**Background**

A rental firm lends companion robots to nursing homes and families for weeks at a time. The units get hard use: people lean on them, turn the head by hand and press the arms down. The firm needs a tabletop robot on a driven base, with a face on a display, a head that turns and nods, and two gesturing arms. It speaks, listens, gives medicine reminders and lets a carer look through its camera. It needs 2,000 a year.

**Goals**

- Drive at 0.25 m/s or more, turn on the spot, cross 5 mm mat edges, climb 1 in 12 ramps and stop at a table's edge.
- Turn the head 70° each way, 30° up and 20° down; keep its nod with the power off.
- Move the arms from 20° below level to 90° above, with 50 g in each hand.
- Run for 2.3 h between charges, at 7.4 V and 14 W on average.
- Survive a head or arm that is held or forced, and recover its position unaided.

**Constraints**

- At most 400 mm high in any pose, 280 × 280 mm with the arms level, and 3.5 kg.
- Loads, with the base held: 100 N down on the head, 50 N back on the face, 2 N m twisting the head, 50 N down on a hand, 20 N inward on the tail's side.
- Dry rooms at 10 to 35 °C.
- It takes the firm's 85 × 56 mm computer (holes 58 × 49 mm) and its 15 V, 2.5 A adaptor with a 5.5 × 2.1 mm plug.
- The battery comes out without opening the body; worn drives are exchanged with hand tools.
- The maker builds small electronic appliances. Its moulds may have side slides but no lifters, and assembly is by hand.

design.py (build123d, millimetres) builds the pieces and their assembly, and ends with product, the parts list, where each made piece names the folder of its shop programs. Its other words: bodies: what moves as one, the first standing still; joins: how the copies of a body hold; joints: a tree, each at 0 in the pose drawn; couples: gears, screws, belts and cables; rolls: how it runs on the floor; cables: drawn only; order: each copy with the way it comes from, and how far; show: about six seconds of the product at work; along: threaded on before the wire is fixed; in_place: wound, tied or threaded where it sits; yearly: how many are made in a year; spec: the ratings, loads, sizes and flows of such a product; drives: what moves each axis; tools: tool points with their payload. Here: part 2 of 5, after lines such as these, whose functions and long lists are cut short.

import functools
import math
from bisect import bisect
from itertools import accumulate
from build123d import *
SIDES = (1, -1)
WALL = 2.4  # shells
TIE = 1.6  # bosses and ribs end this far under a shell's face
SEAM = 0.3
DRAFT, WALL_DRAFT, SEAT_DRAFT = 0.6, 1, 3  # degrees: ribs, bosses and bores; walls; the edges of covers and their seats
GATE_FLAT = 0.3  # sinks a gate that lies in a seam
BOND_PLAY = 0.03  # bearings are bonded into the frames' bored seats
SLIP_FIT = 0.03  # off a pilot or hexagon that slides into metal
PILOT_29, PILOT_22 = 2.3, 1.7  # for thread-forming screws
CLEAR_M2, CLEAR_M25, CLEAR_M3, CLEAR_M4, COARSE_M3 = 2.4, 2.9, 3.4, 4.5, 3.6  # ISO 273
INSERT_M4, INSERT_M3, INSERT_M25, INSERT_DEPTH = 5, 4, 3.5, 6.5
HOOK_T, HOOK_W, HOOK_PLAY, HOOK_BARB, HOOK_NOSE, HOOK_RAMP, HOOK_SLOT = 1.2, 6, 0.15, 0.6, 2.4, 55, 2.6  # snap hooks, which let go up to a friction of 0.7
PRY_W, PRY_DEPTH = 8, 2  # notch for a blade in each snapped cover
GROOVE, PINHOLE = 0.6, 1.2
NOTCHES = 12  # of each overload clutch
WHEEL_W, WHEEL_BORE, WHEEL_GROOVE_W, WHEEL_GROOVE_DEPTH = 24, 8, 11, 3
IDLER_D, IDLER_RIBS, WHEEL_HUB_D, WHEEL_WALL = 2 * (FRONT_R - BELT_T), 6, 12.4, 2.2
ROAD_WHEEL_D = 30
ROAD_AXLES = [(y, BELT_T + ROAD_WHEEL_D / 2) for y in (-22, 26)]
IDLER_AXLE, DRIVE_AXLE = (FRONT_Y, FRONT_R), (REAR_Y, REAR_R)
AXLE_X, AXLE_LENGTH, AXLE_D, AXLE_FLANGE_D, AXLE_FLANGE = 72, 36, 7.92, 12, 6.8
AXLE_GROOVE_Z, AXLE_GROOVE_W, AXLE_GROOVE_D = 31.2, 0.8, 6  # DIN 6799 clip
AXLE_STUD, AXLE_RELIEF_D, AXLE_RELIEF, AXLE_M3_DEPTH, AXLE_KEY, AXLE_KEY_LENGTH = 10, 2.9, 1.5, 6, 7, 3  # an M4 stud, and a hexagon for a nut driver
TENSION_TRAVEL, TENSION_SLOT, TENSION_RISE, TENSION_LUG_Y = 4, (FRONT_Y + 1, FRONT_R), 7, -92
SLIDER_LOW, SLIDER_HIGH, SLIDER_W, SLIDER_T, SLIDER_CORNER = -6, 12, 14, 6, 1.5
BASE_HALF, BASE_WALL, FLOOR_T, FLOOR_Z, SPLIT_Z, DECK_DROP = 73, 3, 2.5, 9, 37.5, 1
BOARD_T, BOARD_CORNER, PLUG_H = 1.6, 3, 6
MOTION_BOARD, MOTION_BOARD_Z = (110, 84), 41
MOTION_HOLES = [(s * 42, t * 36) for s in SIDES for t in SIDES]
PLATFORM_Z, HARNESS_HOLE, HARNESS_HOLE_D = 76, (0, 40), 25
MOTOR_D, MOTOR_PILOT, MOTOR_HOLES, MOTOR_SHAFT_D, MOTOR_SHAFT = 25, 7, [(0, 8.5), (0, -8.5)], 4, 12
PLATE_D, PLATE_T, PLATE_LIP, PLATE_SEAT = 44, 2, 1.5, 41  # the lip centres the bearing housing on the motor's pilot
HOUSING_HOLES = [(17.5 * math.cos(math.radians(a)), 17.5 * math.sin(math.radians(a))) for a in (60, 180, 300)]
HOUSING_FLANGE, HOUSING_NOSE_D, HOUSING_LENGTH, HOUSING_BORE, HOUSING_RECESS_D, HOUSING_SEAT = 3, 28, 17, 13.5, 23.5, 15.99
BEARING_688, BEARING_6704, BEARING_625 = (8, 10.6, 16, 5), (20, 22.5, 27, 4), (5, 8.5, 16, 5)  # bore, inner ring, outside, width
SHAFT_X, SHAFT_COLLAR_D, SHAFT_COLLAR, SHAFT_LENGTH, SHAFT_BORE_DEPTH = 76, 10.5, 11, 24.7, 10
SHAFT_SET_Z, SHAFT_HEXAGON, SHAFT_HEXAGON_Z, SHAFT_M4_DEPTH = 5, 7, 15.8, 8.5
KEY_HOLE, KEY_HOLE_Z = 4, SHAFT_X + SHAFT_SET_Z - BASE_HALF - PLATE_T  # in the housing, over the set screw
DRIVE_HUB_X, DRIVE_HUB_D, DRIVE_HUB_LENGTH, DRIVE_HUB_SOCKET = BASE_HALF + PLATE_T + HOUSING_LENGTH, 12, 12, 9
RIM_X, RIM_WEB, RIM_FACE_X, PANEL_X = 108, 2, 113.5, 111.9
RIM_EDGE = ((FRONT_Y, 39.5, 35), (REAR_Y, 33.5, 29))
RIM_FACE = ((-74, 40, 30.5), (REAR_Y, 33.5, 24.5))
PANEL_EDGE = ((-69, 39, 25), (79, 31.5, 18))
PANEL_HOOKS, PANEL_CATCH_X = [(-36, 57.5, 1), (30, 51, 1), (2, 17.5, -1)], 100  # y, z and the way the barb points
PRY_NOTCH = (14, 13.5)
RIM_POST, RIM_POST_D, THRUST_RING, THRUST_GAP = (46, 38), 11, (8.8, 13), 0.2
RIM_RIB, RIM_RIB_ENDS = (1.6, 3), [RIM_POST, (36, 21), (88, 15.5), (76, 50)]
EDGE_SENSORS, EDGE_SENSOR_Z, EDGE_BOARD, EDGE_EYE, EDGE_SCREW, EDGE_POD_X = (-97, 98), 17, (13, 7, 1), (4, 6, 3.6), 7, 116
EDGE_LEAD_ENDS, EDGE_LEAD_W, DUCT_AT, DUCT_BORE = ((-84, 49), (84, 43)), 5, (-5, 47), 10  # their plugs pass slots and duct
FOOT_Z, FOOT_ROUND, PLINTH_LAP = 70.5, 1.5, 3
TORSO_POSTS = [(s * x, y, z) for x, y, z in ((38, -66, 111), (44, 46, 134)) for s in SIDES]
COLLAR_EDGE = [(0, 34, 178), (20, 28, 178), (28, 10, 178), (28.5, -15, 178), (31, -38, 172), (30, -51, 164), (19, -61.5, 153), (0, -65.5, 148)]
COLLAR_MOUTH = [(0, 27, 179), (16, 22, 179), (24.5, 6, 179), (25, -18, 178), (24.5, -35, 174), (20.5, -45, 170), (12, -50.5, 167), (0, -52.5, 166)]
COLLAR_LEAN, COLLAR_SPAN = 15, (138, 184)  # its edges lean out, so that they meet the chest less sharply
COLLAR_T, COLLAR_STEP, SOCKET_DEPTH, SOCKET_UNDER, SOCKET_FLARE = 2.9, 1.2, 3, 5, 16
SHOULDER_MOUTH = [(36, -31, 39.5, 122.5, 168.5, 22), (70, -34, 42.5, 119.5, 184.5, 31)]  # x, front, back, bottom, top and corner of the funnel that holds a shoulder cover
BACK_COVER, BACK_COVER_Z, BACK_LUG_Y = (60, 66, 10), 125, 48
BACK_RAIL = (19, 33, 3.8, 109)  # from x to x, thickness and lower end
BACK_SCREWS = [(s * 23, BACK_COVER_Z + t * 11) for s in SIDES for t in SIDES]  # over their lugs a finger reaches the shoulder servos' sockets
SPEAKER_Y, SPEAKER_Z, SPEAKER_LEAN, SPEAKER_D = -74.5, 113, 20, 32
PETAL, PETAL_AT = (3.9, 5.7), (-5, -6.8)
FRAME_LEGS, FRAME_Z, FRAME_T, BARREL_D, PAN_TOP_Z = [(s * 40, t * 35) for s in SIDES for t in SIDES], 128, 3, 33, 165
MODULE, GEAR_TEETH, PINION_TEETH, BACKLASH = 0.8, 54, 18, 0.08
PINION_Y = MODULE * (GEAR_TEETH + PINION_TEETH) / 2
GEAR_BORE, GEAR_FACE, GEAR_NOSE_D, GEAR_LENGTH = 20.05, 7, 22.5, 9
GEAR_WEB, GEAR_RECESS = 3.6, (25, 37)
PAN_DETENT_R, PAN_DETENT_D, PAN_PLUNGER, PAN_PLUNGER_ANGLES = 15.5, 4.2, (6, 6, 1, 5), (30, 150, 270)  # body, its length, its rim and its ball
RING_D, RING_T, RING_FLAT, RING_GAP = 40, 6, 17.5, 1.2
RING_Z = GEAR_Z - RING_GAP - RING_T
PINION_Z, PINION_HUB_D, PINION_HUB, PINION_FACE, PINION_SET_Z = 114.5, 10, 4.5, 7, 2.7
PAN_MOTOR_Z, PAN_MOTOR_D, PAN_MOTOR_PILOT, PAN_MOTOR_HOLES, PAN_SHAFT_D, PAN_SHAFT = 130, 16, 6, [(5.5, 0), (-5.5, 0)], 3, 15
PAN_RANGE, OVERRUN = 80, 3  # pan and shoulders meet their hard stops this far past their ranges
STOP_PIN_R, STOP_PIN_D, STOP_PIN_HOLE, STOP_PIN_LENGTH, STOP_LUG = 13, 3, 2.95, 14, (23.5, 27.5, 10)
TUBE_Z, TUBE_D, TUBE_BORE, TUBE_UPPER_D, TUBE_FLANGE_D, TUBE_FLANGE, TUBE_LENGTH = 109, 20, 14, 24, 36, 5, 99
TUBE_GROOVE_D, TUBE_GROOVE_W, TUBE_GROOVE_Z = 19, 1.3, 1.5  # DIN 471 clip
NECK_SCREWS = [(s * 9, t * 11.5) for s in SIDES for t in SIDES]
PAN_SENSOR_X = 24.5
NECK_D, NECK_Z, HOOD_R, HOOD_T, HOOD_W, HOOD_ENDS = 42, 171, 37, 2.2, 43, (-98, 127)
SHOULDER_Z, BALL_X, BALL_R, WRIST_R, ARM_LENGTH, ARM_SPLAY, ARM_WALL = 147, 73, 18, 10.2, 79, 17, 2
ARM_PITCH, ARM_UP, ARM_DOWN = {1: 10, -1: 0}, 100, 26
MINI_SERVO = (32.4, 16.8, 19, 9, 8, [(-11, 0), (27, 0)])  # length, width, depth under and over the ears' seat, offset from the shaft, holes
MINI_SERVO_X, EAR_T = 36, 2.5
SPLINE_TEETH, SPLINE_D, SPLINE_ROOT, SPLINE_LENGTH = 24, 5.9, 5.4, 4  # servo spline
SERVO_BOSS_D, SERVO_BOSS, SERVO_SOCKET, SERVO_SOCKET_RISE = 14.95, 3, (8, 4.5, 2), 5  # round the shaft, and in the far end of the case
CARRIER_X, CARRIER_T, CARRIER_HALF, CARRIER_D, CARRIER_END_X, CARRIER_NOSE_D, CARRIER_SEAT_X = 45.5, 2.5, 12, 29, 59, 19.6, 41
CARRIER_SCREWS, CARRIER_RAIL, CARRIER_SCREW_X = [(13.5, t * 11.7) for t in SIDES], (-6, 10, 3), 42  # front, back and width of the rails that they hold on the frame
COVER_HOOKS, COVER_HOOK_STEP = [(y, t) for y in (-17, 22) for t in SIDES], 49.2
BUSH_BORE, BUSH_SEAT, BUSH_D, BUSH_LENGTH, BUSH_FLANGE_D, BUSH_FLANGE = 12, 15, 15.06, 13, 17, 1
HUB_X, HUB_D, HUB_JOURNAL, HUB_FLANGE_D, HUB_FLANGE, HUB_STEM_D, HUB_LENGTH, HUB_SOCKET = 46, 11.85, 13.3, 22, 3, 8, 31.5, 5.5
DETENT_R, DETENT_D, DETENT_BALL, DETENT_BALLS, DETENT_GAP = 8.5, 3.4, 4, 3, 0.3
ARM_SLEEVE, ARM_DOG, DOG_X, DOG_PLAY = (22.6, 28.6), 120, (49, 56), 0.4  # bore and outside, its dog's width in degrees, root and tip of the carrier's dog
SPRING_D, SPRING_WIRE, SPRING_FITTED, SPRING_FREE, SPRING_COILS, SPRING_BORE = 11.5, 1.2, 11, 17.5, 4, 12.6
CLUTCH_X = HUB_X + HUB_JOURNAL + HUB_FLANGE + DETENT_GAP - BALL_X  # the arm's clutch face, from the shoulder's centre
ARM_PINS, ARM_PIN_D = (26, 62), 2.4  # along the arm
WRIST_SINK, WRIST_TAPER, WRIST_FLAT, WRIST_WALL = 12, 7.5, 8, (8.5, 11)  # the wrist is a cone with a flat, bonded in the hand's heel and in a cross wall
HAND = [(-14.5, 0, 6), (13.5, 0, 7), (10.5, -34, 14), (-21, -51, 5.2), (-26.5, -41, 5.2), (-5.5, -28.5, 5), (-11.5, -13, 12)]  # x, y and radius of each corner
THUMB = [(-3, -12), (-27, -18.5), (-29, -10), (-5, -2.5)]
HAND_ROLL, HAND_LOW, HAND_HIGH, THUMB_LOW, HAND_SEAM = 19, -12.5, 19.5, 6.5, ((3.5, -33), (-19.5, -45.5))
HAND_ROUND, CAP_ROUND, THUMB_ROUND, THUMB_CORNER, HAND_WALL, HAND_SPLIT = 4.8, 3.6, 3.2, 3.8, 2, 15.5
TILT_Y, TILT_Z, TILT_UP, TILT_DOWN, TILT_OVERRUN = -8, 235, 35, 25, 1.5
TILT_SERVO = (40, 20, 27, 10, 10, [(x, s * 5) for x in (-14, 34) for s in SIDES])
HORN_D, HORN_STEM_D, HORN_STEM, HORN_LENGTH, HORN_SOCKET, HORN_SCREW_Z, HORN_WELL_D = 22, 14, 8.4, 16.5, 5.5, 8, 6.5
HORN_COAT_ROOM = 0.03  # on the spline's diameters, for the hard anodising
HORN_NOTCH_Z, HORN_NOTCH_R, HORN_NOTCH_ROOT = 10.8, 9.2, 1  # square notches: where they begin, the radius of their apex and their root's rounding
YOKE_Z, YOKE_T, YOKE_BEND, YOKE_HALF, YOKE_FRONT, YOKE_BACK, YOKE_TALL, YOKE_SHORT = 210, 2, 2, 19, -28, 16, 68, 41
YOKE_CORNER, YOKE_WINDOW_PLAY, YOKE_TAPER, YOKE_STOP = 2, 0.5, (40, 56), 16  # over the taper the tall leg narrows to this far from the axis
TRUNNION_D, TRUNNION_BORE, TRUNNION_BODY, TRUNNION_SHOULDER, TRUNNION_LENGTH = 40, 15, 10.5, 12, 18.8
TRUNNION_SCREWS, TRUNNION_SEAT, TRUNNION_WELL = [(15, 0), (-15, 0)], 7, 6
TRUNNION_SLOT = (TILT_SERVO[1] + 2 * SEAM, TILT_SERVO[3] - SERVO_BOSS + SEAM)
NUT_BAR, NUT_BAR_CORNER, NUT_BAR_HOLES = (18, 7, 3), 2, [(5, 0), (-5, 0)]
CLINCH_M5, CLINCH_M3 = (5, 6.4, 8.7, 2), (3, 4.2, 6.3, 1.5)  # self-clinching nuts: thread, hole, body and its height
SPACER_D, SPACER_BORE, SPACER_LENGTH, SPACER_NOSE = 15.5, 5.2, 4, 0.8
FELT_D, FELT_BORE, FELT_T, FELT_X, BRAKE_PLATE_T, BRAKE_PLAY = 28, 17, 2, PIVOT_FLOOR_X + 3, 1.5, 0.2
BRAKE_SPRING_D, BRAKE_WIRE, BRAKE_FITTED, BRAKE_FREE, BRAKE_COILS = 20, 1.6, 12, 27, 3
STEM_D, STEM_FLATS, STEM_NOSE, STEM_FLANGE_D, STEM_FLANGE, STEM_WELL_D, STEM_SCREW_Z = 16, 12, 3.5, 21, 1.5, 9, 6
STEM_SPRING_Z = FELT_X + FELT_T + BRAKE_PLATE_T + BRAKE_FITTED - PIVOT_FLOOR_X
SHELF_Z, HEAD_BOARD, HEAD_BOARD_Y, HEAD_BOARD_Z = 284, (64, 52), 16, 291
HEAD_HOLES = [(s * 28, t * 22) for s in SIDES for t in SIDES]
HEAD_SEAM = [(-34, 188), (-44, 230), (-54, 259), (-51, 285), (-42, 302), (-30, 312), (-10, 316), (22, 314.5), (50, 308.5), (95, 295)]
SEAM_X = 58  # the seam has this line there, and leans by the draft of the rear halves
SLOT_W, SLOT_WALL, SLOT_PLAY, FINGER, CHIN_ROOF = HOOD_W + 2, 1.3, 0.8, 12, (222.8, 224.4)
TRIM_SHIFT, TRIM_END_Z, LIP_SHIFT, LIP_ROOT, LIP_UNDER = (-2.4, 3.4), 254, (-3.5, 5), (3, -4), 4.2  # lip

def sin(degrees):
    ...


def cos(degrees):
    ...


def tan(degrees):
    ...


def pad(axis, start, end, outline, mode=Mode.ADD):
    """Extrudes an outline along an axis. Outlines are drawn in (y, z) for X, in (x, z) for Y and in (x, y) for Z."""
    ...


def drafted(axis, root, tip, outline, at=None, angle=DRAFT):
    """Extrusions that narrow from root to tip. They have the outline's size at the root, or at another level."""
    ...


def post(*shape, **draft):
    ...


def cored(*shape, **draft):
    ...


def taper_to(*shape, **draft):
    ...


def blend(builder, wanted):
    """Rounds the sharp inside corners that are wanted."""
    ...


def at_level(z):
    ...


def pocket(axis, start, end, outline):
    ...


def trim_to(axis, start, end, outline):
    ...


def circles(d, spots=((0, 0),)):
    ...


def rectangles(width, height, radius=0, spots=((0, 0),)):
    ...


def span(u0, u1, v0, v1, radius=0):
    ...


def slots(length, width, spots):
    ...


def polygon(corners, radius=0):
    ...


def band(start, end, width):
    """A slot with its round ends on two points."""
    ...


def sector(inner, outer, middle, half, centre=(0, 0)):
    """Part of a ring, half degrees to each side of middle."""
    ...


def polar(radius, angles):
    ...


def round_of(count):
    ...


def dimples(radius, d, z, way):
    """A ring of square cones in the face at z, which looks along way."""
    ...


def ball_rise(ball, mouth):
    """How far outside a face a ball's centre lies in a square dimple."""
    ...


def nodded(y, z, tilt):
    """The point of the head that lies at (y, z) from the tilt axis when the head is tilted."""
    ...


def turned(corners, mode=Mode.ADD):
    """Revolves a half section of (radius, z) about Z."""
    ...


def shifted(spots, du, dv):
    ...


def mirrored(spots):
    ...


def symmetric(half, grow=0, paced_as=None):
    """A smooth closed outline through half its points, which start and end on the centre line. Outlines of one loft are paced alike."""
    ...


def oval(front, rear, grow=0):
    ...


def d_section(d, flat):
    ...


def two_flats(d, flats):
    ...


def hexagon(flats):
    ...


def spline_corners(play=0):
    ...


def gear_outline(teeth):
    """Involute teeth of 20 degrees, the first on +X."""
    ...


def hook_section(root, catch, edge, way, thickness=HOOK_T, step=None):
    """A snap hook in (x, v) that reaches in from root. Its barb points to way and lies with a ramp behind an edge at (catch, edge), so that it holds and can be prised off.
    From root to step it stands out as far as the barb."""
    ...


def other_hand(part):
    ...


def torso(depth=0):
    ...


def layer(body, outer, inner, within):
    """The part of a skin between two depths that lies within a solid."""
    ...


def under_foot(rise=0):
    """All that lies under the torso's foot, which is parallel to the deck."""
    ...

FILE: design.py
def wheel_section(d, stock):
    """Hub, web and a channel of a rim, which guides the belt's teeth. With stock: as it is moulded, before the bore is reamed."""
    r, hub, bore, land, middle = d / 2, WHEEL_HUB_D / 2, WHEEL_BORE / 2 - stock, (WHEEL_W - WHEEL_GROOVE_W) / 2, WHEEL_W / 2
    root, web, step, lean = r - WHEEL_GROOVE_DEPTH, middle - WHEEL_WALL / 2, land - WHEEL_WALL, tan(WALL_DRAFT)
    half = [(bore, 0.4 + stock), (bore + 0.4 + stock, 0), (hub, 0), (hub + web * lean, web), (root - WHEEL_WALL - (web - step) * lean, web), (root - WHEEL_WALL, step),
            (r - WHEEL_WALL - step * lean, step), (r - WHEEL_WALL, 0), (r - 0.8, 0), (r, 0.8), (r, land - 0.3), (root, land)]
    return [*half, *((u, WHEEL_W - z) for u, z in half[::-1]), *([(bore - middle * lean, middle)] if stock else [])]


def make_idler(stock=0):
    rib = span(WHEEL_HUB_D / 2 - 1, IDLER_D / 2 - WHEEL_GROOVE_DEPTH - 1, -0.8, 0.8).face()
    with BuildPart() as idler:
        turned(wheel_section(IDLER_D, stock))
        for t in SIDES:
            post("Z", WHEEL_W / 2, WHEEL_W / 2 + t * 7, Sketch([rib.rotate(Axis.Z, angle) for angle in round_of(IDLER_RIBS)]))
    return idler.part


def make_road_wheel(stock=0):
    with BuildPart() as wheel:
        turned(wheel_section(ROAD_WHEEL_D, stock))
    return wheel.part


def tapped_end(d, pitch, depth, z, way):
    """A tapped hole on the axis, with its drilled run-out and the drill's point."""
    core, drilled = (d - pitch) / 2, depth + 3 * pitch
    turned([(0, z), (d / 2, z), (d / 2, z + way * depth), (core, z + way * depth), (core, z + way * drilled), (0, z + way * (drilled + core / math.tan(math.radians(59))))], Mode.SUBTRACT)


def make_axle():
    """It is screwed in from outside, by the hexagon on its tip."""
    r, flange, groove, relief = AXLE_D / 2, AXLE_FLANGE_D / 2, AXLE_GROOVE_D / 2, AXLE_RELIEF_D / 2
    with BuildPart() as axle:
        turned([(0, -AXLE_STUD), (1.5, -AXLE_STUD), (2, 0.5 - AXLE_STUD), (2, -AXLE_RELIEF), (relief, -AXLE_RELIEF), (relief, 0),
                (flange - 0.4, 0), (flange, 0.4), (flange, AXLE_FLANGE), (r, AXLE_FLANGE), (r, AXLE_GROOVE_Z), (groove, AXLE_GROOVE_Z), (groove, AXLE_GROOVE_Z + AXLE_GROOVE_W),
                (r, AXLE_GROOVE_Z + AXLE_GROOVE_W), (r, AXLE_LENGTH - 0.5), (r - 0.5, AXLE_LENGTH), (0, AXLE_LENGTH)])
        pocket("Z", AXLE_LENGTH - AXLE_KEY_LENGTH, AXLE_LENGTH, circles(AXLE_FLANGE_D) - hexagon(AXLE_KEY))
        tapped_end(3, 0.5, AXLE_M3_DEPTH, AXLE_LENGTH, -1)
    return axle.part


def make_drive_shaft():
    r, collar, bore = BEARING_688[0] / 2, SHAFT_COLLAR_D / 2, MOTOR_SHAFT_D / 2
    with BuildPart() as shaft:
        turned([(bore + 0.3, 0), (collar - 0.4, 0), (collar, 0.4), (collar, SHAFT_COLLAR), (r, SHAFT_COLLAR), (r, SHAFT_LENGTH - 0.5), (r - 0.5, SHAFT_LENGTH), (0, SHAFT_LENGTH),
                (0, SHAFT_BORE_DEPTH + 1.8), (bore - 0.1, SHAFT_BORE_DEPTH + 0.7), (bore - 0.1, SHAFT_BORE_DEPTH), (bore, SHAFT_BORE_DEPTH), (bore, 0.3)])
        tapped_end(4, 0.7, SHAFT_M4_DEPTH, SHAFT_LENGTH, -1)
        pocket("Z", SHAFT_HEXAGON_Z, SHAFT_LENGTH, circles(SHAFT_COLLAR_D) - hexagon(SHAFT_HEXAGON - SLIP_FIT))
        pocket("X", 0, collar, circles(3, [(0, SHAFT_SET_Z)]))
    return shaft.part


def make_motor_plate():
    bore, seat, r, top = MOTOR_PILOT / 2, PLATE_SEAT / 2, PLATE_D / 2, PLATE_T + PLATE_LIP
    with BuildPart() as plate:
        turned([(bore + 0.3, 0), (r, 0), (r, top), (seat + 0.3, top), (seat, top - 0.3), (seat, PLATE_T), (bore, PLATE_T), (bore, 0.3)])
        with Locations(*MOTOR_HOLES, *HOUSING_HOLES):
            Hole(CLEAR_M3 / 2)
    return plate.part


def make_bearing_housing():
    seat, floor, flange, nose = HOUSING_SEAT / 2, HOUSING_LENGTH - BEARING_688[3], (PLATE_SEAT - SLIP_FIT) / 2, HOUSING_NOSE_D / 2
    with BuildPart() as housing:
        turned([(HOUSING_RECESS_D / 2, 0), (flange - 0.4, 0), (flange, 0.4), (flange, HOUSING_FLANGE), (nose, HOUSING_FLANGE), (nose, HOUSING_LENGTH - 1), (nose - 1, HOUSING_LENGTH),
                (seat + 0.4, HOUSING_LENGTH), (seat, HOUSING_LENGTH - 0.4), (seat, floor), (HOUSING_BORE / 2, floor), (HOUSING_BORE / 2, HOUSING_FLANGE), (HOUSING_RECESS_D / 2, HOUSING_FLANGE)])
        with Locations(*HOUSING_HOLES):
            Hole(CLEAR_M3 / 2)
        pocket("X", 0, nose, circles(KEY_HOLE, [(0, KEY_HOLE_Z)]))
    return housing.part


def make_tension_slider():
    with BuildPart() as slider:
        pad("Z", 0, SLIDER_T, span(SLIDER_LOW, SLIDER_HIGH, -SLIDER_W / 2, SLIDER_W / 2, SLIDER_CORNER))
        Hole(2)
        pocket("Y", -SLIDER_W / 2, SLIDER_W / 2, circles(3, [(TENSION_RISE, SLIDER_T / 2)]))
    return slider.part


def rim_pods(grow=0):
    return rectangles(EDGE_BOARD[1] + 4 + 2 * grow, 20 + 2 * grow, 3 + grow, [(y, EDGE_SENSOR_Z + 1) for y in EDGE_SENSORS])


def panel_catches(grow=0):
    return rectangles(HOOK_W + 2 * (SEAM + grow), HOOK_SLOT + 2 * grow, 0, [(y, z - way * HOOK_SLOT / 2) for y, z, way in PANEL_HOOKS])


def edge_sensor_rooms():
    rooms = []
    for y in EDGE_SENSORS:
        for (length, width, depth), play in ((EDGE_BOARD, 0), (EDGE_EYE, SEAM)):
            rooms += drafted("X", RIM_X, RIM_X + depth + play, span(y - width / 2 - SEAM, y + width / 2 + SEAM, 0, EDGE_SENSOR_Z + length + SEAM), angle=WALL_DRAFT)
    return rooms


@functools.cache
def make_left_rim():
    web_x, (rib_w, rib_h) = RIM_X + RIM_WEB, RIM_RIB
    with BuildPart() as rim:
        pad("X", RIM_X, web_x, oval(*RIM_EDGE))
        loft([Plane.YZ.offset(web_x) * oval(*RIM_EDGE), Plane.YZ.offset(RIM_FACE_X) * oval(*RIM_FACE)], ruled=True)
        post("X", web_x, EDGE_POD_X, rim_pods() & oval(*RIM_EDGE, -0.5), angle=WALL_DRAFT)
        cored("X", EDGE_POD_X, PANEL_X, oval(*PANEL_EDGE, SEAM), at=PANEL_X, angle=WALL_DRAFT)
        # The border is cored from behind
        cored("X", RIM_X, RIM_FACE_X - 2.6, oval(*RIM_FACE, 0.5) - oval(*PANEL_EDGE, 2.3) - rim_pods(2) - rectangles(PRY_W + 4, 12, 0, [PRY_NOTCH]), angle=WALL_DRAFT)
        # Room for the screw heads, a notch to prise the panel off, and catches for its hooks
        pocket("X", web_x, PANEL_X, oval(*PANEL_EDGE, -1.5) + circles(8, ROAD_AXLES))
        pocket("X", RIM_X, web_x, circles(COARSE_M3, ROAD_AXLES) + slots(COARSE_M3 + TENSION_TRAVEL, COARSE_M3, [TENSION_SLOT]))
        pocket("X", web_x + 1, RIM_FACE_X, rectangles(PRY_W, 4.5, 1, [PRY_NOTCH]))
        post("X", RIM_X, PANEL_CATCH_X, panel_catches(1.8))
        cored("X", web_x, PANEL_CATCH_X, panel_catches(), at=PANEL_CATCH_X)
        # Pockets and windows of the edge sensors; their leads run under the panel, and through a duct in the belt's loop to the tub
        add(edge_sensor_rooms(), mode=Mode.SUBTRACT)
        for y, lead_end in zip(EDGE_SENSORS, EDGE_LEAD_ENDS):
            cored("X", RIM_X, EDGE_POD_X - 1, circles(PILOT_22, [(y, EDGE_SENSOR_Z + EDGE_SCREW)]))
            pocket("X", RIM_X, web_x, band((y, EDGE_SENSOR_Z + EDGE_BOARD[0] + 1.5), lead_end, EDGE_LEAD_W))
        post("X", RIM_X, BASE_HALF + SEAM, circles(DUCT_BORE + 3.6, [DUCT_AT]))
        cored("X", web_x, BASE_HALF, circles(DUCT_BORE, [DUCT_AT]), at=BASE_HALF)
        # Post and thrust ring of the tail, and the ring's ribs
        post("X", RIM_X, BASE_HALF, circles(RIM_POST_D, [RIM_POST]))
        post("X", RIM_X, DRIVE_HUB_X + DRIVE_HUB_LENGTH + THRUST_GAP, circles(THRUST_RING[1], [DRIVE_AXLE]))
        pad("X", RIM_X - rib_h, RIM_X, Sketch() + [band(DRIVE_AXLE, end, rib_w) for end in RIM_RIB_ENDS])
        cored("X", DRIVE_HUB_X, RIM_X, circles(THRUST_RING[0], [DRIVE_AXLE]), at=RIM_X)
        pocket("X", BASE_HALF, web_x, circles(COARSE_M3, [RIM_POST]))
        cored("X", web_x, BASE_HALF + RIM_WEB, circles(RIM_POST_D - 2 * RIM_WEB + SEAM, [RIM_POST]))
    return rim.part


def make_right_rim():
    return other_hand(make_left_rim())


@functools.cache
def make_left_panel():
    with BuildPart() as panel:
        pad("X", PANEL_X, RIM_FACE_X, oval(*PANEL_EDGE))
        chamfer(panel.edges().group_by(Axis.X)[-1], 0.4)
        pocket("Y", PANEL_EDGE[1][0] + PANEL_EDGE[1][2] - GATE_FLAT, 120, span(100, 120, 0, 60))
        for y, z, way in PANEL_HOOKS:
            pad("Y", y - HOOK_W / 2, y + HOOK_W / 2, hook_section(PANEL_X, PANEL_CATCH_X, z, way))
    return panel.part


def make_right_panel():
    return other_hand(make_left_panel())


def circuit_board(size, holes, d):
    with BuildPart() as board:
        pad("Z", 0, BOARD_T, rectangles(*size, BOARD_CORNER) - circles(d, holes))
    return board.part


def make_motion_board():
    return circuit_board(MOTION_BOARD, MOTION_HOLES, 3.2)


def make_head_board():
    return circuit_board(HEAD_BOARD, HEAD_HOLES, 2.7)


# Torso

def shoulder_mouth(grow=0):
    with BuildPart() as mouth:
        loft([Plane.YZ.offset(x) * span(front - grow, back + grow, low - grow, high + grow, corner + grow) for x, front, back, low, high, corner in SHOULDER_MOUTH], ruled=True)
    return mouth.part


def bib(edge, grow=0):
    """The funnel through half an outline on the torso's skin."""
    plan = [Vector(x, y) for x, y, _ in edge]
    beside = [Vector(-plan[1].X, plan[1].Y), *plan, Vector(-plan[-2].X, plan[-2].Y)]
    outward = [(b - a).normalized().rotate(Axis.Z, 90) for a, b in zip(beside, beside[2:])]
    at_level = lambda level: [tuple(p + n * (grow + (level - z) * tan(COLLAR_LEAN)))[:2] for p, n, (_, _, z) in zip(plan, outward, edge)]
    return Solid.make_loft([Pos(0, 0, z) * symmetric(at_level(z), 0, [spot[:2] for spot in edge]).outer_wire() for z in COLLAR_SPAN], ruled=True)


def back_mouth(grow=0):
    return drafted("Y", 100, BACK_LUG_Y + 3, rectangles(BACK_COVER[0] + 2 * grow, BACK_COVER[1] + 2 * grow, BACK_COVER[2] + grow, [(0, BACK_COVER_Z)]), at=62, angle=SEAT_DRAFT)


def speaker_seat(depth=0):
    """Parallel to the chest, facing inward."""
    return Plane((0, SPEAKER_Y, SPEAKER_Z), x_dir=(1, 0, 0), z_dir=(0, cos(SPEAKER_LEAN), -sin(SPEAKER_LEAN))).offset(depth)


def petals(grow=0):
    """The four sound openings."""
    petal = lambda angle, y: Pos(0, y, 0) * (speaker_seat(-3) * (Rot(0, 0, angle) * Pos(*PETAL_AT) * Wire(Edge.make_ellipse(*(r + grow - y * tan(WALL_DRAFT) for r in PETAL)))))
    return [Solid.make_loft([petal(angle, y) for y in (-28, 6)], ruled=True) for angle in round_of(4)]


def back_pilots():
    return drafted("Y", BACK_LUG_Y + 4, BACK_LUG_Y - BACK_RAIL[2] - 2, circles(PILOT_22, BACK_SCREWS), at=BACK_LUG_Y - 2)


def make_torso_shell():
    near, far, thick, low = BACK_RAIL
    rail = [(near, BACK_LUG_Y - thick), (far, BACK_LUG_Y - thick), (far, 75), (far - 2, 75), (far - 2, BACK_LUG_Y), (near, BACK_LUG_Y)]
    with BuildPart() as shell:
        add(torso())
        pocket("X", -80, 80, under_foot())
        fillet(shell.faces().sort_by(Axis.Z)[0].edges(), FOOT_ROUND)
        # Inside hang bosses for the deck's posts and two rails for the back cover; the speaker has a flat land
        with BuildPart(mode=Mode.SUBTRACT):
            add(torso(WALL))
            for x, y, z in TORSO_POSTS:
                cored("Z", 175, z, circles(8, [(x, y)]) - circles(INSERT_M3, [(x, y)]), at=z)
            for s in SIDES:
                cored("Z", 178, low, polygon([(s * x, y) for x, y in rail]), at=BACK_SCREWS[0][1])
            with Locations(speaker_seat()):
                Cone(SPEAKER_D / 2 + 13, SPEAKER_D / 2 + 1, 3, align=(Align.CENTER, Align.CENTER, Align.MAX), mode=Mode.SUBTRACT)
        # Opening for the collar, with a ledge to bond it on
        add(layer(torso, TIE, SOCKET_UNDER, bib(COLLAR_EDGE, 2.4) - bib(COLLAR_EDGE, -1.4)))
        add(bib(COLLAR_EDGE, SEAM) - torso(SOCKET_DEPTH), mode=Mode.SUBTRACT)
        add([shoulder_mouth(SEAM), other_hand(shoulder_mouth(SEAM)), *petals()], mode=Mode.SUBTRACT)
        add(back_mouth(SEAM) + back_pilots(), mode=Mode.SUBTRACT)
    return shell.part


def back_seat(z):
    """Where a rail's face lies at that height."""
    return BACK_LUG_Y + (z - BACK_SCREWS[0][1]) * tan(DRAFT)


def make_back_cover():
    with BuildPart() as cover:
        add(layer(torso, 0, WALL, back_mouth()))
        with BuildPart():
            for x, z in BACK_SCREWS:
                post("Y", 80, back_seat(z), circles(8, [(x, z)]), at=BACK_LUG_Y)
            add(torso(TIE), mode=Mode.INTERSECT)
        pocket("Y", BACK_LUG_Y - 1, 80, circles(CLEAR_M25, BACK_SCREWS))
        cored("Y", 80, BACK_LUG_Y + 2.5, circles(4.8, BACK_SCREWS), at=BACK_LUG_Y)
        cored("Y", 50, 70, slots(30, 2.4, [(0, BACK_COVER_Z + 6 * k) for k in range(-4, 5)]), at=60)
    return cover.part

@functools.cache
def make_left_shoulder_cover():
    seat_x, axis, (_, front, back, low, _, _) = CARRIER_X + CARRIER_T, [(0, SHOULDER_Z)], SHOULDER_MOUTH[-1]
    with BuildPart() as cover:
        add(layer(torso, 0, WALL, shoulder_mouth()))
        # A ring that sits on the bush carrier, and hooks that catch behind it
        with BuildPart():
            for t in SIDES:
                pad("Y", front, back, hook_section(70, CARRIER_SEAT_X, SHOULDER_Z + t * CARRIER_HALF, -t, step=COVER_HOOK_STEP))
            taper_to("X", 71, 30, rectangles(HOOK_W, 40, 0, [(y, SHOULDER_Z) for y, _ in COVER_HOOKS[::2]]), at=COVER_HOOK_STEP + 5)
            post("X", 80, seat_x, circles(CARRIER_D + 4, axis), at=seat_x, angle=WALL_DRAFT)
            add(torso(TIE), mode=Mode.INTERSECT)
        cored("X", seat_x, 80, circles(CARRIER_D + 2 * SEAM, axis), at=CARRIER_END_X)
        pocket("X", 55, 80, rectangles(PRY_W, 2 * PRY_DEPTH + 1, 1, [((front + back) / 2, low)]))
    return cover.part


def make_right_shoulder_cover():
    return other_hand(make_left_shoulder_cover())


def make_collar():
    with BuildPart() as collar:
        add(layer(torso, 0, COLLAR_T, bib(COLLAR_EDGE) - bib(COLLAR_MOUTH)))
        add(bib(COLLAR_MOUTH, COLLAR_STEP) - torso(COLLAR_STEP), mode=Mode.SUBTRACT)  # step round the mouth
    return collar.part


def make_neck_socket():
    lip = NECK_D / 2 + 2
    with BuildPart() as socket:
        add(bib(COLLAR_EDGE, -1.7))
        add(torso(SOCKET_DEPTH), mode=Mode.INTERSECT)
        with BuildPart():  # the floor sweeps up to the neck
            turned([(0, NECK_Z - 3), (lip + SOCKET_FLARE, NECK_Z - 3), (lip, NECK_Z + 7), (0, NECK_Z + 7)])
            trim_to("Z", 130, 200, symmetric([spot[:2] for spot in COLLAR_MOUTH], -COLLAR_STEP))
        add(torso(SOCKET_UNDER), mode=Mode.SUBTRACT)
        cored("Z", 160, 185, circles(NECK_D + 1.6), at=NECK_Z + 7)
    return socket.part


def servo_window(s):
    """The room for a shoulder servo in the torso frame, and the holes for its screws and its carrier's."""
    length, width, under, _, offset, holes = MINI_SERVO
    pilots = circles(PILOT_29, shifted(CARRIER_SCREWS, 0, SHOULDER_Z)) + circles(PILOT_22, shifted(holes, 0, SHOULDER_Z))
    return [*drafted("X", s * MINI_SERVO_X, s * (MINI_SERVO_X - under - 0.2), rectangles(length + 0.7, width + 0.7, 0, [(offset, SHOULDER_Z)])),
            *drafted("X", s * MINI_SERVO_X, s * (MINI_SERVO_X - 9), pilots)]


def make_torso_frame(stock=0):
    """With stock: as it is moulded."""
    top, wall_x, (bearing_d, bearing_w), (boss_y, boss_rise) = FRAME_Z + FRAME_T, MINI_SERVO_X - 4.4, BEARING_6704[2:], CARRIER_SCREWS[0]
    stop_lug = span(*STOP_LUG[:2], STOP_PIN_D / 2, STOP_PIN_D / 2 + STOP_LUG[2], 0.5).rotate(Axis.Z, PAN_RANGE + OVERRUN - 90)
    with BuildPart() as frame:
        pad("Z", FRAME_Z, top, rectangles(89.6, 79.6, 4.8) - rectangles(20, 10, 3, mirrored([(20, -28)])) - rectangles(12, 12, 3, mirrored([(22, 39)])))
        post("Z", FRAME_Z, PLATFORM_Z, circles(8, FRAME_LEGS), at=PLATFORM_Z)
        for s in SIDES:
            # Gussets between the legs
            with BuildPart():
                post("Z", FRAME_Z, 104, span(s * 38.6, s * 41.4, -35, 35))
                pocket("X", s * 38, s * 42, polygon([(35, 104), (18, FRAME_Z - 4), (-18, FRAME_Z - 4), (-35, 104)]))
            # The wall that carries a shoulder servo, with a pier for the carrier's screws, and two webs to the barrel
            with BuildPart():
                post("Z", top, SHOULDER_Z + 12, span(s * wall_x, s * 40, -17, 31))
                post("Z", top, SHOULDER_Z + boss_rise + 3.3, span(s * (MINI_SERVO_X - 8), s * 40, boss_y - 3, boss_y + 3))
                post("Z", top, PAN_TOP_Z, span(s * 14, s * 40, -1.5, 1.5))
                trim_to("Z", top, PAN_TOP_Z, rectangles(2 * MINI_SERVO_X, 80))
            post("Z", top, SHOULDER_Z + 10, span(s * 4, s * (wall_x + 1), -15, -12.5))
        # Hollow legs
        cored("Z", top, PLATFORM_Z + 18, circles(5, FRAME_LEGS))
        cored("Z", PLATFORM_Z, PLATFORM_Z + 16, circles(INSERT_M3, FRAME_LEGS))
        # Barrel for the two pan bearings, and the angle sensor's boss
        post("Z", top, PAN_TOP_Z, circles(BARREL_D))
        post("Z", top, PAN_TOP_Z, circles(5.2, [(PAN_SENSOR_X, 0)]))
        blend(frame, lambda edge: at_level(top)(edge) and abs(edge.center().X) < MINI_SERVO_X - 0.1)
        for s in SIDES:  # the plate falls away outside the walls
            pocket("Y", -41, 41, polygon([(s * MINI_SERVO_X, top), (s * 46, top), (s * 46, top - 0.5)]))
        cored("Z", PAN_TOP_Z, PAN_TOP_Z - 7, circles(PILOT_22, [(PAN_SENSOR_X, 0)]))
        add(servo_window(1) + servo_window(-1), mode=Mode.SUBTRACT)
        seat, lead, depth, waist, middle = (bearing_d + BOND_PLAY) / 2 - stock, 0.4 + stock, bearing_w - stock, bearing_d / 2 - 0.8, (PAN_TOP_Z - FRAME_Z) / 2
        bore = [(0, 0), (seat + lead, 0), (seat, lead), (seat, depth), (waist, depth), (waist, bearing_w + 1)]
        turned([*shifted(bore, 0, FRAME_Z), (waist - middle * tan(DRAFT), FRAME_Z + middle), *((r, PAN_TOP_Z - z) for r, z in bore[::-1])], Mode.SUBTRACT)
        # Lugs for the stop pin
        post("Z", FRAME_Z, RING_Z, stop_lug + stop_lug.mirror(Plane.YZ), at=RING_Z + RING_T / 2)
        # Seat of the pan motor: its pilot hole is reamed with the bearing seats, and fixes the gears' distance
        pocket("Z", PAN_MOTOR_Z, top, circles(PAN_MOTOR_D + 1, [(0, PINION_Y)]))
        pocket("Z", FRAME_Z, PAN_MOTOR_Z, circles(PAN_MOTOR_PILOT - 2 * stock, [(0, PINION_Y)]) + circles(CLEAR_M2, shifted(PAN_MOTOR_HOLES, 0, PINION_Y)))
    return frame.part


# Neck

def make_neck_tube():
    r, upper, flange, bore, groove = TUBE_D / 2, TUBE_UPPER_D / 2, TUBE_FLANGE_D / 2, TUBE_BORE / 2, TUBE_GROOVE_D / 2
    clip, shoulder, under = TUBE_GROOVE_Z + TUBE_GROOVE_W, PAN_TOP_Z - TUBE_Z, TUBE_LENGTH - TUBE_FLANGE
    with BuildPart() as tube:
        turned([(bore + 0.8, 0), (r - 0.5, 0), (r, 0.5), (r, clip - TUBE_GROOVE_W), (groove, clip - TUBE_GROOVE_W), (groove, clip), (r, clip), (r, shoulder),
                (BEARING_6704[1] / 2, shoulder), (BEARING_6704[1] / 2, shoulder + 1), (upper, shoulder + 1), (upper, under), (flange, under), (flange, TUBE_LENGTH - 0.4),
                (flange - 0.4, TUBE_LENGTH), (bore + 0.8, TUBE_LENGTH), (bore, TUBE_LENGTH - 0.8), (bore, 0.8)])
        pocket("Y", 0, r, circles(3, [(0, RING_Z + RING_T / 2 - TUBE_Z)]))
        pocket("Z", under, TUBE_LENGTH, circles(3, NECK_SCREWS))
    return tube.part


def make_pan_gear(stock=0):
    """With stock: as it is moulded."""
    bore = GEAR_BORE / 2
    with BuildPart() as gear:
        pad("Z", 0, GEAR_FACE, gear_outline(GEAR_TEETH))
        pad("Z", GEAR_FACE, GEAR_LENGTH, circles(GEAR_NOSE_D))
        turned([(0, 0), (bore + 0.5, 0), (bore - stock, 0.8 + 1.6 * stock), (bore - 0.8 * stock, GEAR_LENGTH - 0.3 - 0.8 * stock), (bore + 0.3, GEAR_LENGTH), (0, GEAR_LENGTH)], Mode.SUBTRACT)
        cored("Z", GEAR_FACE, GEAR_WEB, circles(GEAR_RECESS[1]) - circles(GEAR_RECESS[0]), angle=SEAT_DRAFT)
        dimples(PAN_DETENT_R, PAN_DETENT_D, 0, -1)
    return gear.part


def make_clutch_ring():
    """It is screwed to the neck tube, and carries the plungers and the stop pin."""
    bore, pin = GEAR_BORE / 2, [(0, RING_T / 2)]
    with BuildPart() as disc:
        pad("Z", 0, RING_T, d_section(RING_D, RING_FLAT) - circles(PAN_PLUNGER[0], polar(PAN_DETENT_R, PAN_PLUNGER_ANGLES)))
        turned([(0, 0), (bore, 0), (bore, RING_T - 0.3), (bore + 0.3, RING_T), (0, RING_T)], Mode.SUBTRACT)
        pocket("X", 0, RING_FLAT, circles(CLEAR_M3, pin))
        pocket("X", -RING_D / 2, 0, circles(STOP_PIN_HOLE, pin))
    return disc.part


def make_pan_pinion():
    with BuildPart() as pinion:
        pad("Z", 0, PINION_HUB, circles(PINION_HUB_D))
        pad("Z", PINION_HUB, PINION_HUB + PINION_FACE, gear_outline(PINION_TEETH))
        Hole(PAN_SHAFT_D / 2)
        pocket("X", -PINION_HUB_D / 2, PINION_HUB_D / 2, circles(3, [(0, PINION_SET_Z)]))
    return pinion.part


def make_neck_sleeve():
    web_z, pivot, (front, back) = TUBE_Z + TUBE_LENGTH, [(TILT_Y, TILT_Z)], HOOD_ENDS
    with BuildPart() as sleeve:
        # The hood closes the slot under the head at every tilt; the yoke stands on its floor
        for s in SIDES:
            post("X", 0, s * HOOD_W / 2, sector(HOOD_R - HOOD_T, HOOD_R, (front + back) / 2 - 90, (back - front) / 2, *pivot))
            with BuildPart():
                post("X", 0, s * HOOD_W / 2, circles(2 * HOOD_R - HOOD_T, pivot) & span(-60, 60, web_z - SEAM, YOKE_Z + 1))
                trim_to("Z", NECK_Z, YOKE_Z, rectangles(100, 100))
        pad("Z", NECK_Z, YOKE_Z, circles(NECK_D))
        with BuildPart():
            pad("Z", YOKE_Z, YOKE_Z + 3, circles(NECK_D))
            pocket("X", -HOOD_W / 2, HOOD_W / 2, circles(2 * HOOD_R - HOOD_T, pivot))
        cored("Z", NECK_Z, web_z, circles(TUBE_FLANGE_D + 0.3), at=web_z)
        cored("Z", NECK_Z, web_z - TUBE_FLANGE, circles(NECK_D - 3.6))
        pocket("Z", web_z, YOKE_Z, circles(TUBE_BORE + 1) + circles(CLEAR_M3, NECK_SCREWS))
    return sleeve.part


def yoke_leg():
    """The tall leg's corners as (y, height), from the front edge over the top."""
    front, back, (low, high) = TILT_Y - YOKE_STOP, TILT_Y + YOKE_STOP, YOKE_TAPER
    return [(YOKE_FRONT, low), (front, high), (front, YOKE_TALL), (back, YOKE_TALL), (back, high), (YOKE_BACK, low)]


def make_yoke():
    length, width, _, _, offset, servo_holes = TILT_SERVO
    axis, inner = TILT_Z - YOKE_Z, YOKE_HALF - YOKE_T
    with BuildPart() as yoke:
        pad("Y", YOKE_FRONT, YOKE_BACK, span(-YOKE_HALF, YOKE_HALF, 0, 100, YOKE_BEND + YOKE_T) - span(-inner, inner, YOKE_T, 110, YOKE_BEND))
        with BuildPart(mode=Mode.INTERSECT):
            pad("X", 0, YOKE_HALF, polygon([(YOKE_FRONT, -10), *yoke_leg(), (YOKE_BACK, -10)], YOKE_CORNER))
            pad("X", -YOKE_HALF, 0, span(YOKE_FRONT, YOKE_BACK, -10, YOKE_SHORT, YOKE_CORNER))
        pocket("Z", 0, YOKE_T, circles(TUBE_BORE) + circles(CLEAR_M3, NECK_SCREWS))
        pocket("X", inner, YOKE_HALF, rectangles(width + YOKE_WINDOW_PLAY, length + YOKE_WINDOW_PLAY, 0, [(TILT_Y, axis + offset)]) + circles(CLEAR_M3, [(TILT_Y + y, axis + z) for z, y in servo_holes]))
        pocket("X", inner, YOKE_HALF, circles(CLINCH_M3[1], shifted(TRUNNION_SCREWS, TILT_Y, axis)))
        pocket("X", -YOKE_HALF, -inner, circles(CLINCH_M5[1], [(TILT_Y, axis)]))
    return yoke.part


def make_nut_bar():
    with BuildPart() as bar:
        pad("Z", 0, NUT_BAR[2], rectangles(*NUT_BAR[:2], NUT_BAR_CORNER) - circles(3, NUT_BAR_HOLES))
    return bar.part


def make_tilt_trunnion():
    """It stands on the yoke astride the servo, and its bore pilots on the servo's boss."""
    r, land, body, bore, groove, clip = BEARING_6704[0] / 2, BEARING_6704[1] / 2, TRUNNION_D / 2, TRUNNION_BORE / 2, TUBE_GROOVE_D / 2, TRUNNION_SHOULDER + BEARING_6704[3]
    slot, roof = TRUNNION_SLOT
    with BuildPart() as trunnion:
        turned([(bore + 0.4, 0), (body, 0), (body, TRUNNION_BODY), (land, TRUNNION_BODY), (land, TRUNNION_SHOULDER), (r, TRUNNION_SHOULDER), (r, clip), (groove, clip), (groove, clip + TUBE_GROOVE_W),
                (r, clip + TUBE_GROOVE_W), (r, TRUNNION_LENGTH - 0.5), (r - 0.5, TRUNNION_LENGTH), (bore, TRUNNION_LENGTH), (bore, roof + 0.4), (bore + 0.4, roof)])
        pocket("Z", 0, roof, rectangles(slot, 2 * TRUNNION_D))
        with Locations(*((x, y, TRUNNION_BODY) for x, y in TRUNNION_SCREWS)):
            CounterBoreHole(CLEAR_M3 / 2, TRUNNION_WELL / 2, TRUNNION_BODY - TRUNNION_SEAT)
    return trunnion.part


def make_pivot_spacer():
    """Its foot stands on the yoke, and its nose on the inner ring. The head frame's bore carries it until the screw is in."""
    r, nose, bore, under = SPACER_D / 2, BEARING_625[1] / 2, SPACER_BORE / 2, SPACER_LENGTH - SPACER_NOSE
    with BuildPart() as spacer:
        turned([(bore, 0), (r - 0.4, 0), (r, 0.4), (r, under), (nose, under), (nose, SPACER_LENGTH), (bore, SPACER_LENGTH)])
    return spacer.part


def make_brake_stem():
    """The pivot screw clamps it on the inner ring. The brake's plate slides on its flats, and its flange seats the spring."""
    r, nose, flange, top = STEM_D / 2, BEARING_625[1] / 2, STEM_FLANGE_D / 2, STEM_SPRING_Z + STEM_FLANGE
    with BuildPart() as stem:
        turned([(SPACER_BORE / 2, 0), (nose, 0), (nose, STEM_NOSE), (r - 0.5, STEM_NOSE), (r, STEM_NOSE + 0.5), (r, STEM_SPRING_Z), (flange, STEM_SPRING_Z), (flange, top),
                (STEM_WELL_D / 2, top), (STEM_WELL_D / 2, STEM_SCREW_Z), (SPACER_BORE / 2, STEM_SCREW_Z)])
        pocket("Z", 0, STEM_SPRING_Z, rectangles(STEM_FLANGE_D, STEM_D) - rectangles(STEM_FLATS, STEM_D))
    return stem.part


def make_brake_plate():
    with BuildPart() as plate:
        pad("Z", 0, BRAKE_PLATE_T, circles(FELT_D) - two_flats(STEM_D + BRAKE_PLAY, STEM_FLATS + BRAKE_PLAY))
    return plate.part


def make_brake_spring():
    with BuildPart() as spring:
        pad("Z", 0, BRAKE_FITTED, circles(BRAKE_SPRING_D) - circles(BRAKE_SPRING_D - 2 * BRAKE_WIRE))
    return spring.part


def make_servo_horn():
    """It goes through the trunnion onto the spline, and only the plungers in its notches touch it."""
    r, stem, core, well = HORN_D / 2, HORN_STEM_D / 2, SPLINE_ROOT / 2, HORN_WELL_D / 2
    notch = rectangles(6, 6, HORN_NOTCH_ROOT, [(3, 3)]).rotate(Axis.Z, -45).moved(Pos(HORN_NOTCH_R, 0))
    with BuildPart() as horn:
        turned([(core, 0), (stem - 0.8, 0), (stem, 0.8), (stem, HORN_STEM), (r, HORN_STEM), (r, HORN_LENGTH), (well, HORN_LENGTH), (well, HORN_SCREW_Z),
                (CLEAR_M3 / 2, HORN_SCREW_Z), (CLEAR_M3 / 2, HORN_SOCKET + 0.6), (core, HORN_SOCKET)])
        pocket("Z", 0, SPLINE_LENGTH + 0.3, polygon(spline_corners(HORN_COAT_ROOM)))
        for angle in round_of(NOTCHES):
            pocket("Z", HORN_NOTCH_Z, HORN_LENGTH, notch.rotate(Axis.Z, angle))
    return horn.part


def make_friction_washer():
    with BuildPart() as washer:
        pad("Z", 0, FELT_T, circles(FELT_D) - circles(FELT_BORE))
    return washer.part


# Shoulders and arms

def carrier_wells():
    """The ways down to the heads of the servo's screws and the carrier's."""
    seat, rail_seat, end = (x - MINI_SERVO_X - EAR_T for x in (CARRIER_SEAT_X, CARRIER_SCREW_X, CARRIER_END_X))
    return [*drafted("Z", end, seat, rectangles(5.2, 4.6, 0, MINI_SERVO[5]), at=seat),
            *drafted("Z", CARRIER_X + CARRIER_T - MINI_SERVO_X - EAR_T, rail_seat, Sketch() + [band((x, y), (x + 1, 2 * y), 6.3) for x, y in CARRIER_SCREWS])]


def make_bush_carrier(stock=0):
    """Drawn about the shoulder axis, from the face that lies on the servo's ears. With stock: as it is moulded."""
    length, _, _, over, offset, holes = MINI_SERVO
    plate, end, seat, rail_seat, root, tip = (x - MINI_SERVO_X - EAR_T for x in (CARRIER_X, CARRIER_END_X - BUSH_FLANGE, CARRIER_SEAT_X, CARRIER_SCREW_X, *DOG_X))
    bore, pilot, (front, back, rail) = BUSH_SEAT / 2, over - SERVO_BOSS - EAR_T + SEAM, CARRIER_RAIL
    with BuildPart() as carrier:
        pad("Z", plate, plate + CARRIER_T, span(-20, 31, -CARRIER_HALF, CARRIER_HALF, 1) + circles(CARRIER_D + 3) + rectangles(10, 6, 1, CARRIER_SCREWS))
        pad("Z", plate, root, circles(CARRIER_D))
        post("Z", root, end, circles(CARRIER_NOSE_D))
        # A dog stops the arm's
        post("Z", root, tip, sector(ARM_SLEEVE[0] / 2, CARRIER_D / 2, 0, 180 - (ARM_UP + ARM_DOWN + ARM_DOG) / 2 - OVERRUN))
        # Feet on the servo's ears, rails that lead the stop's load past the servo into the frame, and ribs for the cover's hooks
        post("Z", plate, 0, rectangles(6.4, 9, 1, [(offset + s * (length / 2 + 3.5), 0) for s in SIDES]))
        post("Z", plate, -EAR_T, rectangles(10, 6, 1, CARRIER_SCREWS))
        for t in SIDES:
            post("Z", plate, -EAR_T, span(front, back, t * (CARRIER_HALF - rail), t * CARRIER_HALF))
            post("Z", plate, seat, span(-20, 31, t * (CARRIER_HALF - rail), t * CARRIER_HALF, 1))
        # The bush's seat runs on through a collar that pilots on the servo's boss
        post("Z", plate, pilot, circles(CARRIER_NOSE_D))
        add(carrier_wells(), mode=Mode.SUBTRACT)
        pocket("Z", 0, seat, circles(CLEAR_M25, holes))
        cored("Z", -EAR_T, rail_seat, circles(3.3, CARRIER_SCREWS))
        lean = (end - pilot) * tan(DRAFT) if stock else 0
        turned([(0, pilot), (bore + 0.3, pilot), (bore - stock, pilot + 0.3 + stock), (bore - stock + lean, end - 0.4 - stock + lean), (bore + 0.4, end), (0, end)], Mode.SUBTRACT)
    return carrier.part


def make_shoulder_bush():
    r, bore, flange, under = BUSH_D / 2, BUSH_BORE / 2, BUSH_FLANGE_D / 2, BUSH_LENGTH - BUSH_FLANGE
    with BuildPart() as bush:
        turned([(bore, 0), (r - 0.4, 0), (r, 0.4), (r, under), (flange, under), (flange, BUSH_LENGTH), (bore + 0.3, BUSH_LENGTH), (bore, BUSH_LENGTH - 0.3)])
    return bush.part


def make_shoulder_hub():
    r, flange, stem, face, core = HUB_D / 2, HUB_FLANGE_D / 2, HUB_STEM_D / 2, HUB_JOURNAL + HUB_FLANGE, SPLINE_ROOT / 2
    with BuildPart() as hub:
        turned([(core, 0), (r - 0.5, 0), (r, 0.5), (r, HUB_JOURNAL), (flange, HUB_JOURNAL), (flange, face), (stem, face), (stem, HUB_LENGTH - 0.4), (stem - 0.4, HUB_LENGTH),
                (CLEAR_M3 / 2, HUB_LENGTH), (CLEAR_M3 / 2, HUB_SOCKET + 0.6), (core, HUB_SOCKET)])
        pocket("Z", 0, SPLINE_LENGTH + 0.3, polygon(spline_corners()))
        dimples(DETENT_R, DETENT_D, face, 1)
    return hub.part


def make_clutch_spring():
    with BuildPart() as spring:
        pad("Z", 0, SPRING_FITTED, circles(SPRING_D) - circles(SPRING_D - 2 * SPRING_WIRE))
    return spring.part


def arm_body(depth, past=0):
    """The arm, or what lies depth under its face. Drawn about the shoulder's centre, pointing to -y."""
    ball, wrist, end = BALL_R - depth, WRIST_R - depth, ARM_LENGTH + WRIST_SINK + past
    with BuildPart() as body:
        with BuildSketch():
            with BuildLine():
                CenterArc((0, 0), ball, 0, 90)
                Spline((ball, 0), (ball - 1, -25), (ball - 4, -50), (wrist, -ARM_LENGTH), tangents=[(0, -1), (-tan(WRIST_TAPER), -1)])
                Polyline((wrist, -ARM_LENGTH), (wrist - (end - ARM_LENGTH) * tan(WRIST_TAPER), -end), (0, -end), (0, ball))
            make_face()
        revolve(axis=Axis.Y)
    return body.part.solid().rotate(Axis.Y, 40)


def arm_side(side):
    """What lies outside (1) or inside (-1) the joint of the arm's halves."""
    x, y = 140 * sin(ARM_SPLAY), -140 * cos(ARM_SPLAY)
    return polygon([(0, 50), (0, 0), (x, y), (side * 80, y), (side * 80, 50)])


def splayed(part):
    return part.rotate(Axis.Z, ARM_SPLAY)


@functools.cache
def arm_half(side):
    """The outer (1) or inner (-1) half of the left arm."""
    spring_seat = HUB_X + HUB_LENGTH - SPRING_FITTED - BALL_X
    pins = [(along * sin(ARM_SPLAY), [(-along * cos(ARM_SPLAY), 0)]) for along in ARM_PINS]
    with BuildPart() as half:
        add(splayed(arm_body(0)))
        trim_to("Z", -30, 30, arm_side(side) & span(CLUTCH_X, 80, -140, 50))
        # Inside stand the clutch's disc, the tube for its spring, and two bosses that locate the halves
        with BuildPart(mode=Mode.SUBTRACT):
            add(splayed(arm_body(ARM_WALL, 1)))
            pocket("X", -30, CLUTCH_X + ARM_WALL, circles(120))
            pocket("X", -30, spring_seat, circles(HUB_FLANGE_D + 2))
            cored("X", side * 30, 0, circles(SPRING_BORE + 3.4), at=0)
            for x, spot in pins:
                cored("X", x + side * 25, x, circles(ARM_PIN_D + 2, spot), at=x)
        if side > 0:
            cored("X", 30, 0, circles(SPRING_BORE), at=BALL_R - 4)
            for x, spot in pins:
                post("X", x, x - 2.5, circles(ARM_PIN_D - 0.1, spot), angle=SEAT_DRAFT)
            pocket("Z", -30, 30, splayed(span(WRIST_FLAT, 30, -120, -ARM_LENGTH - WRIST_WALL[0] + SEAM)))
        else:
            cored("X", 0, spring_seat, circles(SPRING_BORE))
            pocket("X", -30, 0, circles(HUB_STEM_D + 0.3))
            for x, spot in pins:
                cored("X", x, x - 8, circles(ARM_PIN_D, spot))
            # Pockets for the clutch's balls, and a sleeve that reaches into the shoulder cover, with the dog that stops the arm
            pocket("X", CLUTCH_X, CLUTCH_X - DETENT_GAP + ball_rise(DETENT_BALL, DETENT_D) + DETENT_BALL / 2, circles(DETENT_BALL + 0.1, polar(DETENT_R, round_of(DETENT_BALLS))))
            tip, root = (x + DOG_PLAY - BALL_X for x in DOG_X)
            post("X", CLUTCH_X, tip, circles(ARM_SLEEVE[1]) - circles(ARM_SLEEVE[0]))
            cored("X", tip, root, sector(HUB_STEM_D / 2, BALL_R, (ARM_UP - ARM_DOWN) / 2, 180 - ARM_DOG / 2))
    return half.part


def make_left_inner_arm():
    return arm_half(-1)


def make_left_outer_arm():
    return arm_half(1)


def make_right_inner_arm():
    return other_hand(arm_half(-1))


def make_right_outer_arm():
    return other_hand(arm_half(1))


def hand_outlines(inset=0):
    """Of the fingers' block and of the thumb."""
    with BuildSketch() as fingers:
        add(polygon([(x, y) for x, y, _ in HAND]))
        for x, y, radius in HAND:
            fillet(fingers.vertices().sort_by_distance((x, y))[0], radius)
    outlines = (fingers.face(), polygon(THUMB, THUMB_CORNER).face())
    return [Face(outline.outer_wire().offset_2d(-inset)) if inset else outline for outline in outlines]


def hand_body(depth):
    """The hand under its cap, or what lies depth under its face."""
    with BuildPart() as body:
        for outline, low, edge in zip(hand_outlines(depth), (HAND_LOW, THUMB_LOW), (HAND_ROUND, THUMB_ROUND)):
            with BuildPart() as block:
                post("Z", HAND_SPLIT, low + depth, outline, angle=WALL_DRAFT)
                fillet(block.edges().group_by(Axis.Z)[0], edge - depth)
    return body.part


def wrist_socket():
    """The room for the arm's end."""
    radius = lambda along: WRIST_R + BOND_PLAY - along * tan(WRIST_TAPER)
    with BuildPart() as socket:
        post("Y", 1, -WRIST_SINK - SEAM, circles(2 * radius(-1)), angle=WRIST_TAPER)
        pocket("Z", -20, 20, span(WRIST_FLAT + 0.1, 20, -20, -WRIST_WALL[0]))
    return socket.part.rotate(Axis.Y, HAND_ROLL)


@functools.cache
def make_left_hand():
    """Drawn about the wrist's centre, with the arm along +y."""
    with BuildPart() as hand:
        add(hand_body(0))
        with BuildPart(mode=Mode.SUBTRACT):
            add(hand_body(HAND_WALL))
            cored("Z", HAND_LOW, HAND_SPLIT - 3, span(-11.5, 20, -WRIST_WALL[1], -WRIST_WALL[0] - SEAM), at=0)
        add(wrist_socket(), mode=Mode.SUBTRACT)
    return hand.part


def make_left_hand_cap():
    with BuildPart() as cap:
        for outline, top, edge in zip(hand_outlines(), (HAND_HIGH, HAND_HIGH - 0.2), (CAP_ROUND, THUMB_ROUND)):
            with BuildPart() as plate:
                pad("Z", HAND_SPLIT, top, outline)
                fillet(plate.edges().group_by(Axis.Z)[-1], edge)
        pocket("Z", HAND_HIGH - GROOVE, HAND_HIGH, band(*HAND_SEAM, GROOVE))
        pad("Z", HAND_SPLIT - 1.5, HAND_SPLIT, hand_outlines(HAND_WALL + 0.15)[0])  # a hollow lip locates it
        cored("Z", HAND_SPLIT - 1.5, HAND_HIGH - WALL, hand_outlines(HAND_WALL + 1.35)[0], angle=WALL_DRAFT)
    return cap.part


def make_right_hand_cap():
    return other_hand(make_left_hand_cap())


def make_right_hand():
    return other_hand(make_left_hand())


# Head

def rear_room(dy=0, dz=0):
    """What the left rear shell covers, or the same with its seam shifted."""
    with BuildSketch() as region:
        with BuildLine():
            seam = Spline(*shifted(HEAD_SEAM, dy, dz))
            Polyline(seam @ 1, (110, 290), (110, 180), (-20, 180), seam @ 0)
        make_face()
    way = Vector(1, tan(SEAT_DRAFT), -tan(SEAT_DRAFT))
    return Solid.extrude(Pos(Vector(SEAM_X, 0, 0) - way * SEAM_X) * (Plane.YZ * region.face()), way * 80)


def trim_room(grow=0):
    with BuildPart() as room:
        add(rear_room(TRIM_SHIFT[0] - grow, TRIM_SHIFT[1] + grow))
        pocket("Z", 170, TRIM_END_Z - grow, rectangles(300, 300))
    return room.part


def slot_outline(grow=0):
    """The room under the head, seen from the side. At both ends of the tilt its walls stay a finger's width from the neck, and turn in to the hood above the fingertip."""
    ends = []
    for way, tilt in ((-1, TILT_DOWN), (1, -TILT_UP)):
        wall, tip = NECK_D / 2 + FINGER - way * TILT_Y, HOOD_R + FINGER / 2
        angle = math.degrees(math.asin((wall - FINGER / 2) / tip) + math.asin(FINGER / 2 / tip))
        height = lambda y: grow / sin(angle) - y * cos(angle) / sin(angle)
        ends.append([nodded(way * y, z, tilt) for y, z in ((wall + grow, -70), (wall + grow, height(wall + grow)), (10, height(10)))])
    return polygon(ends[0] + ends[1][::-1])


def neck_slot():
    """Its left half."""
    return [*drafted("X", 0, SLOT_W / 2, slot_outline()), *drafted("X", 0, SLOT_W / 2, circles(2 * (HOOD_R + SLOT_PLAY), [(TILT_Y, TILT_Z)]))]


def head_vents():
    with BuildPart() as vents:
        for k in range(5):
            pad("Y", 75, 95, polygon(shifted([(0, -1.3), (18, -1), (18, 1), (0, 1.3)], 0, 254 + 6 * k)))
    return vents.part
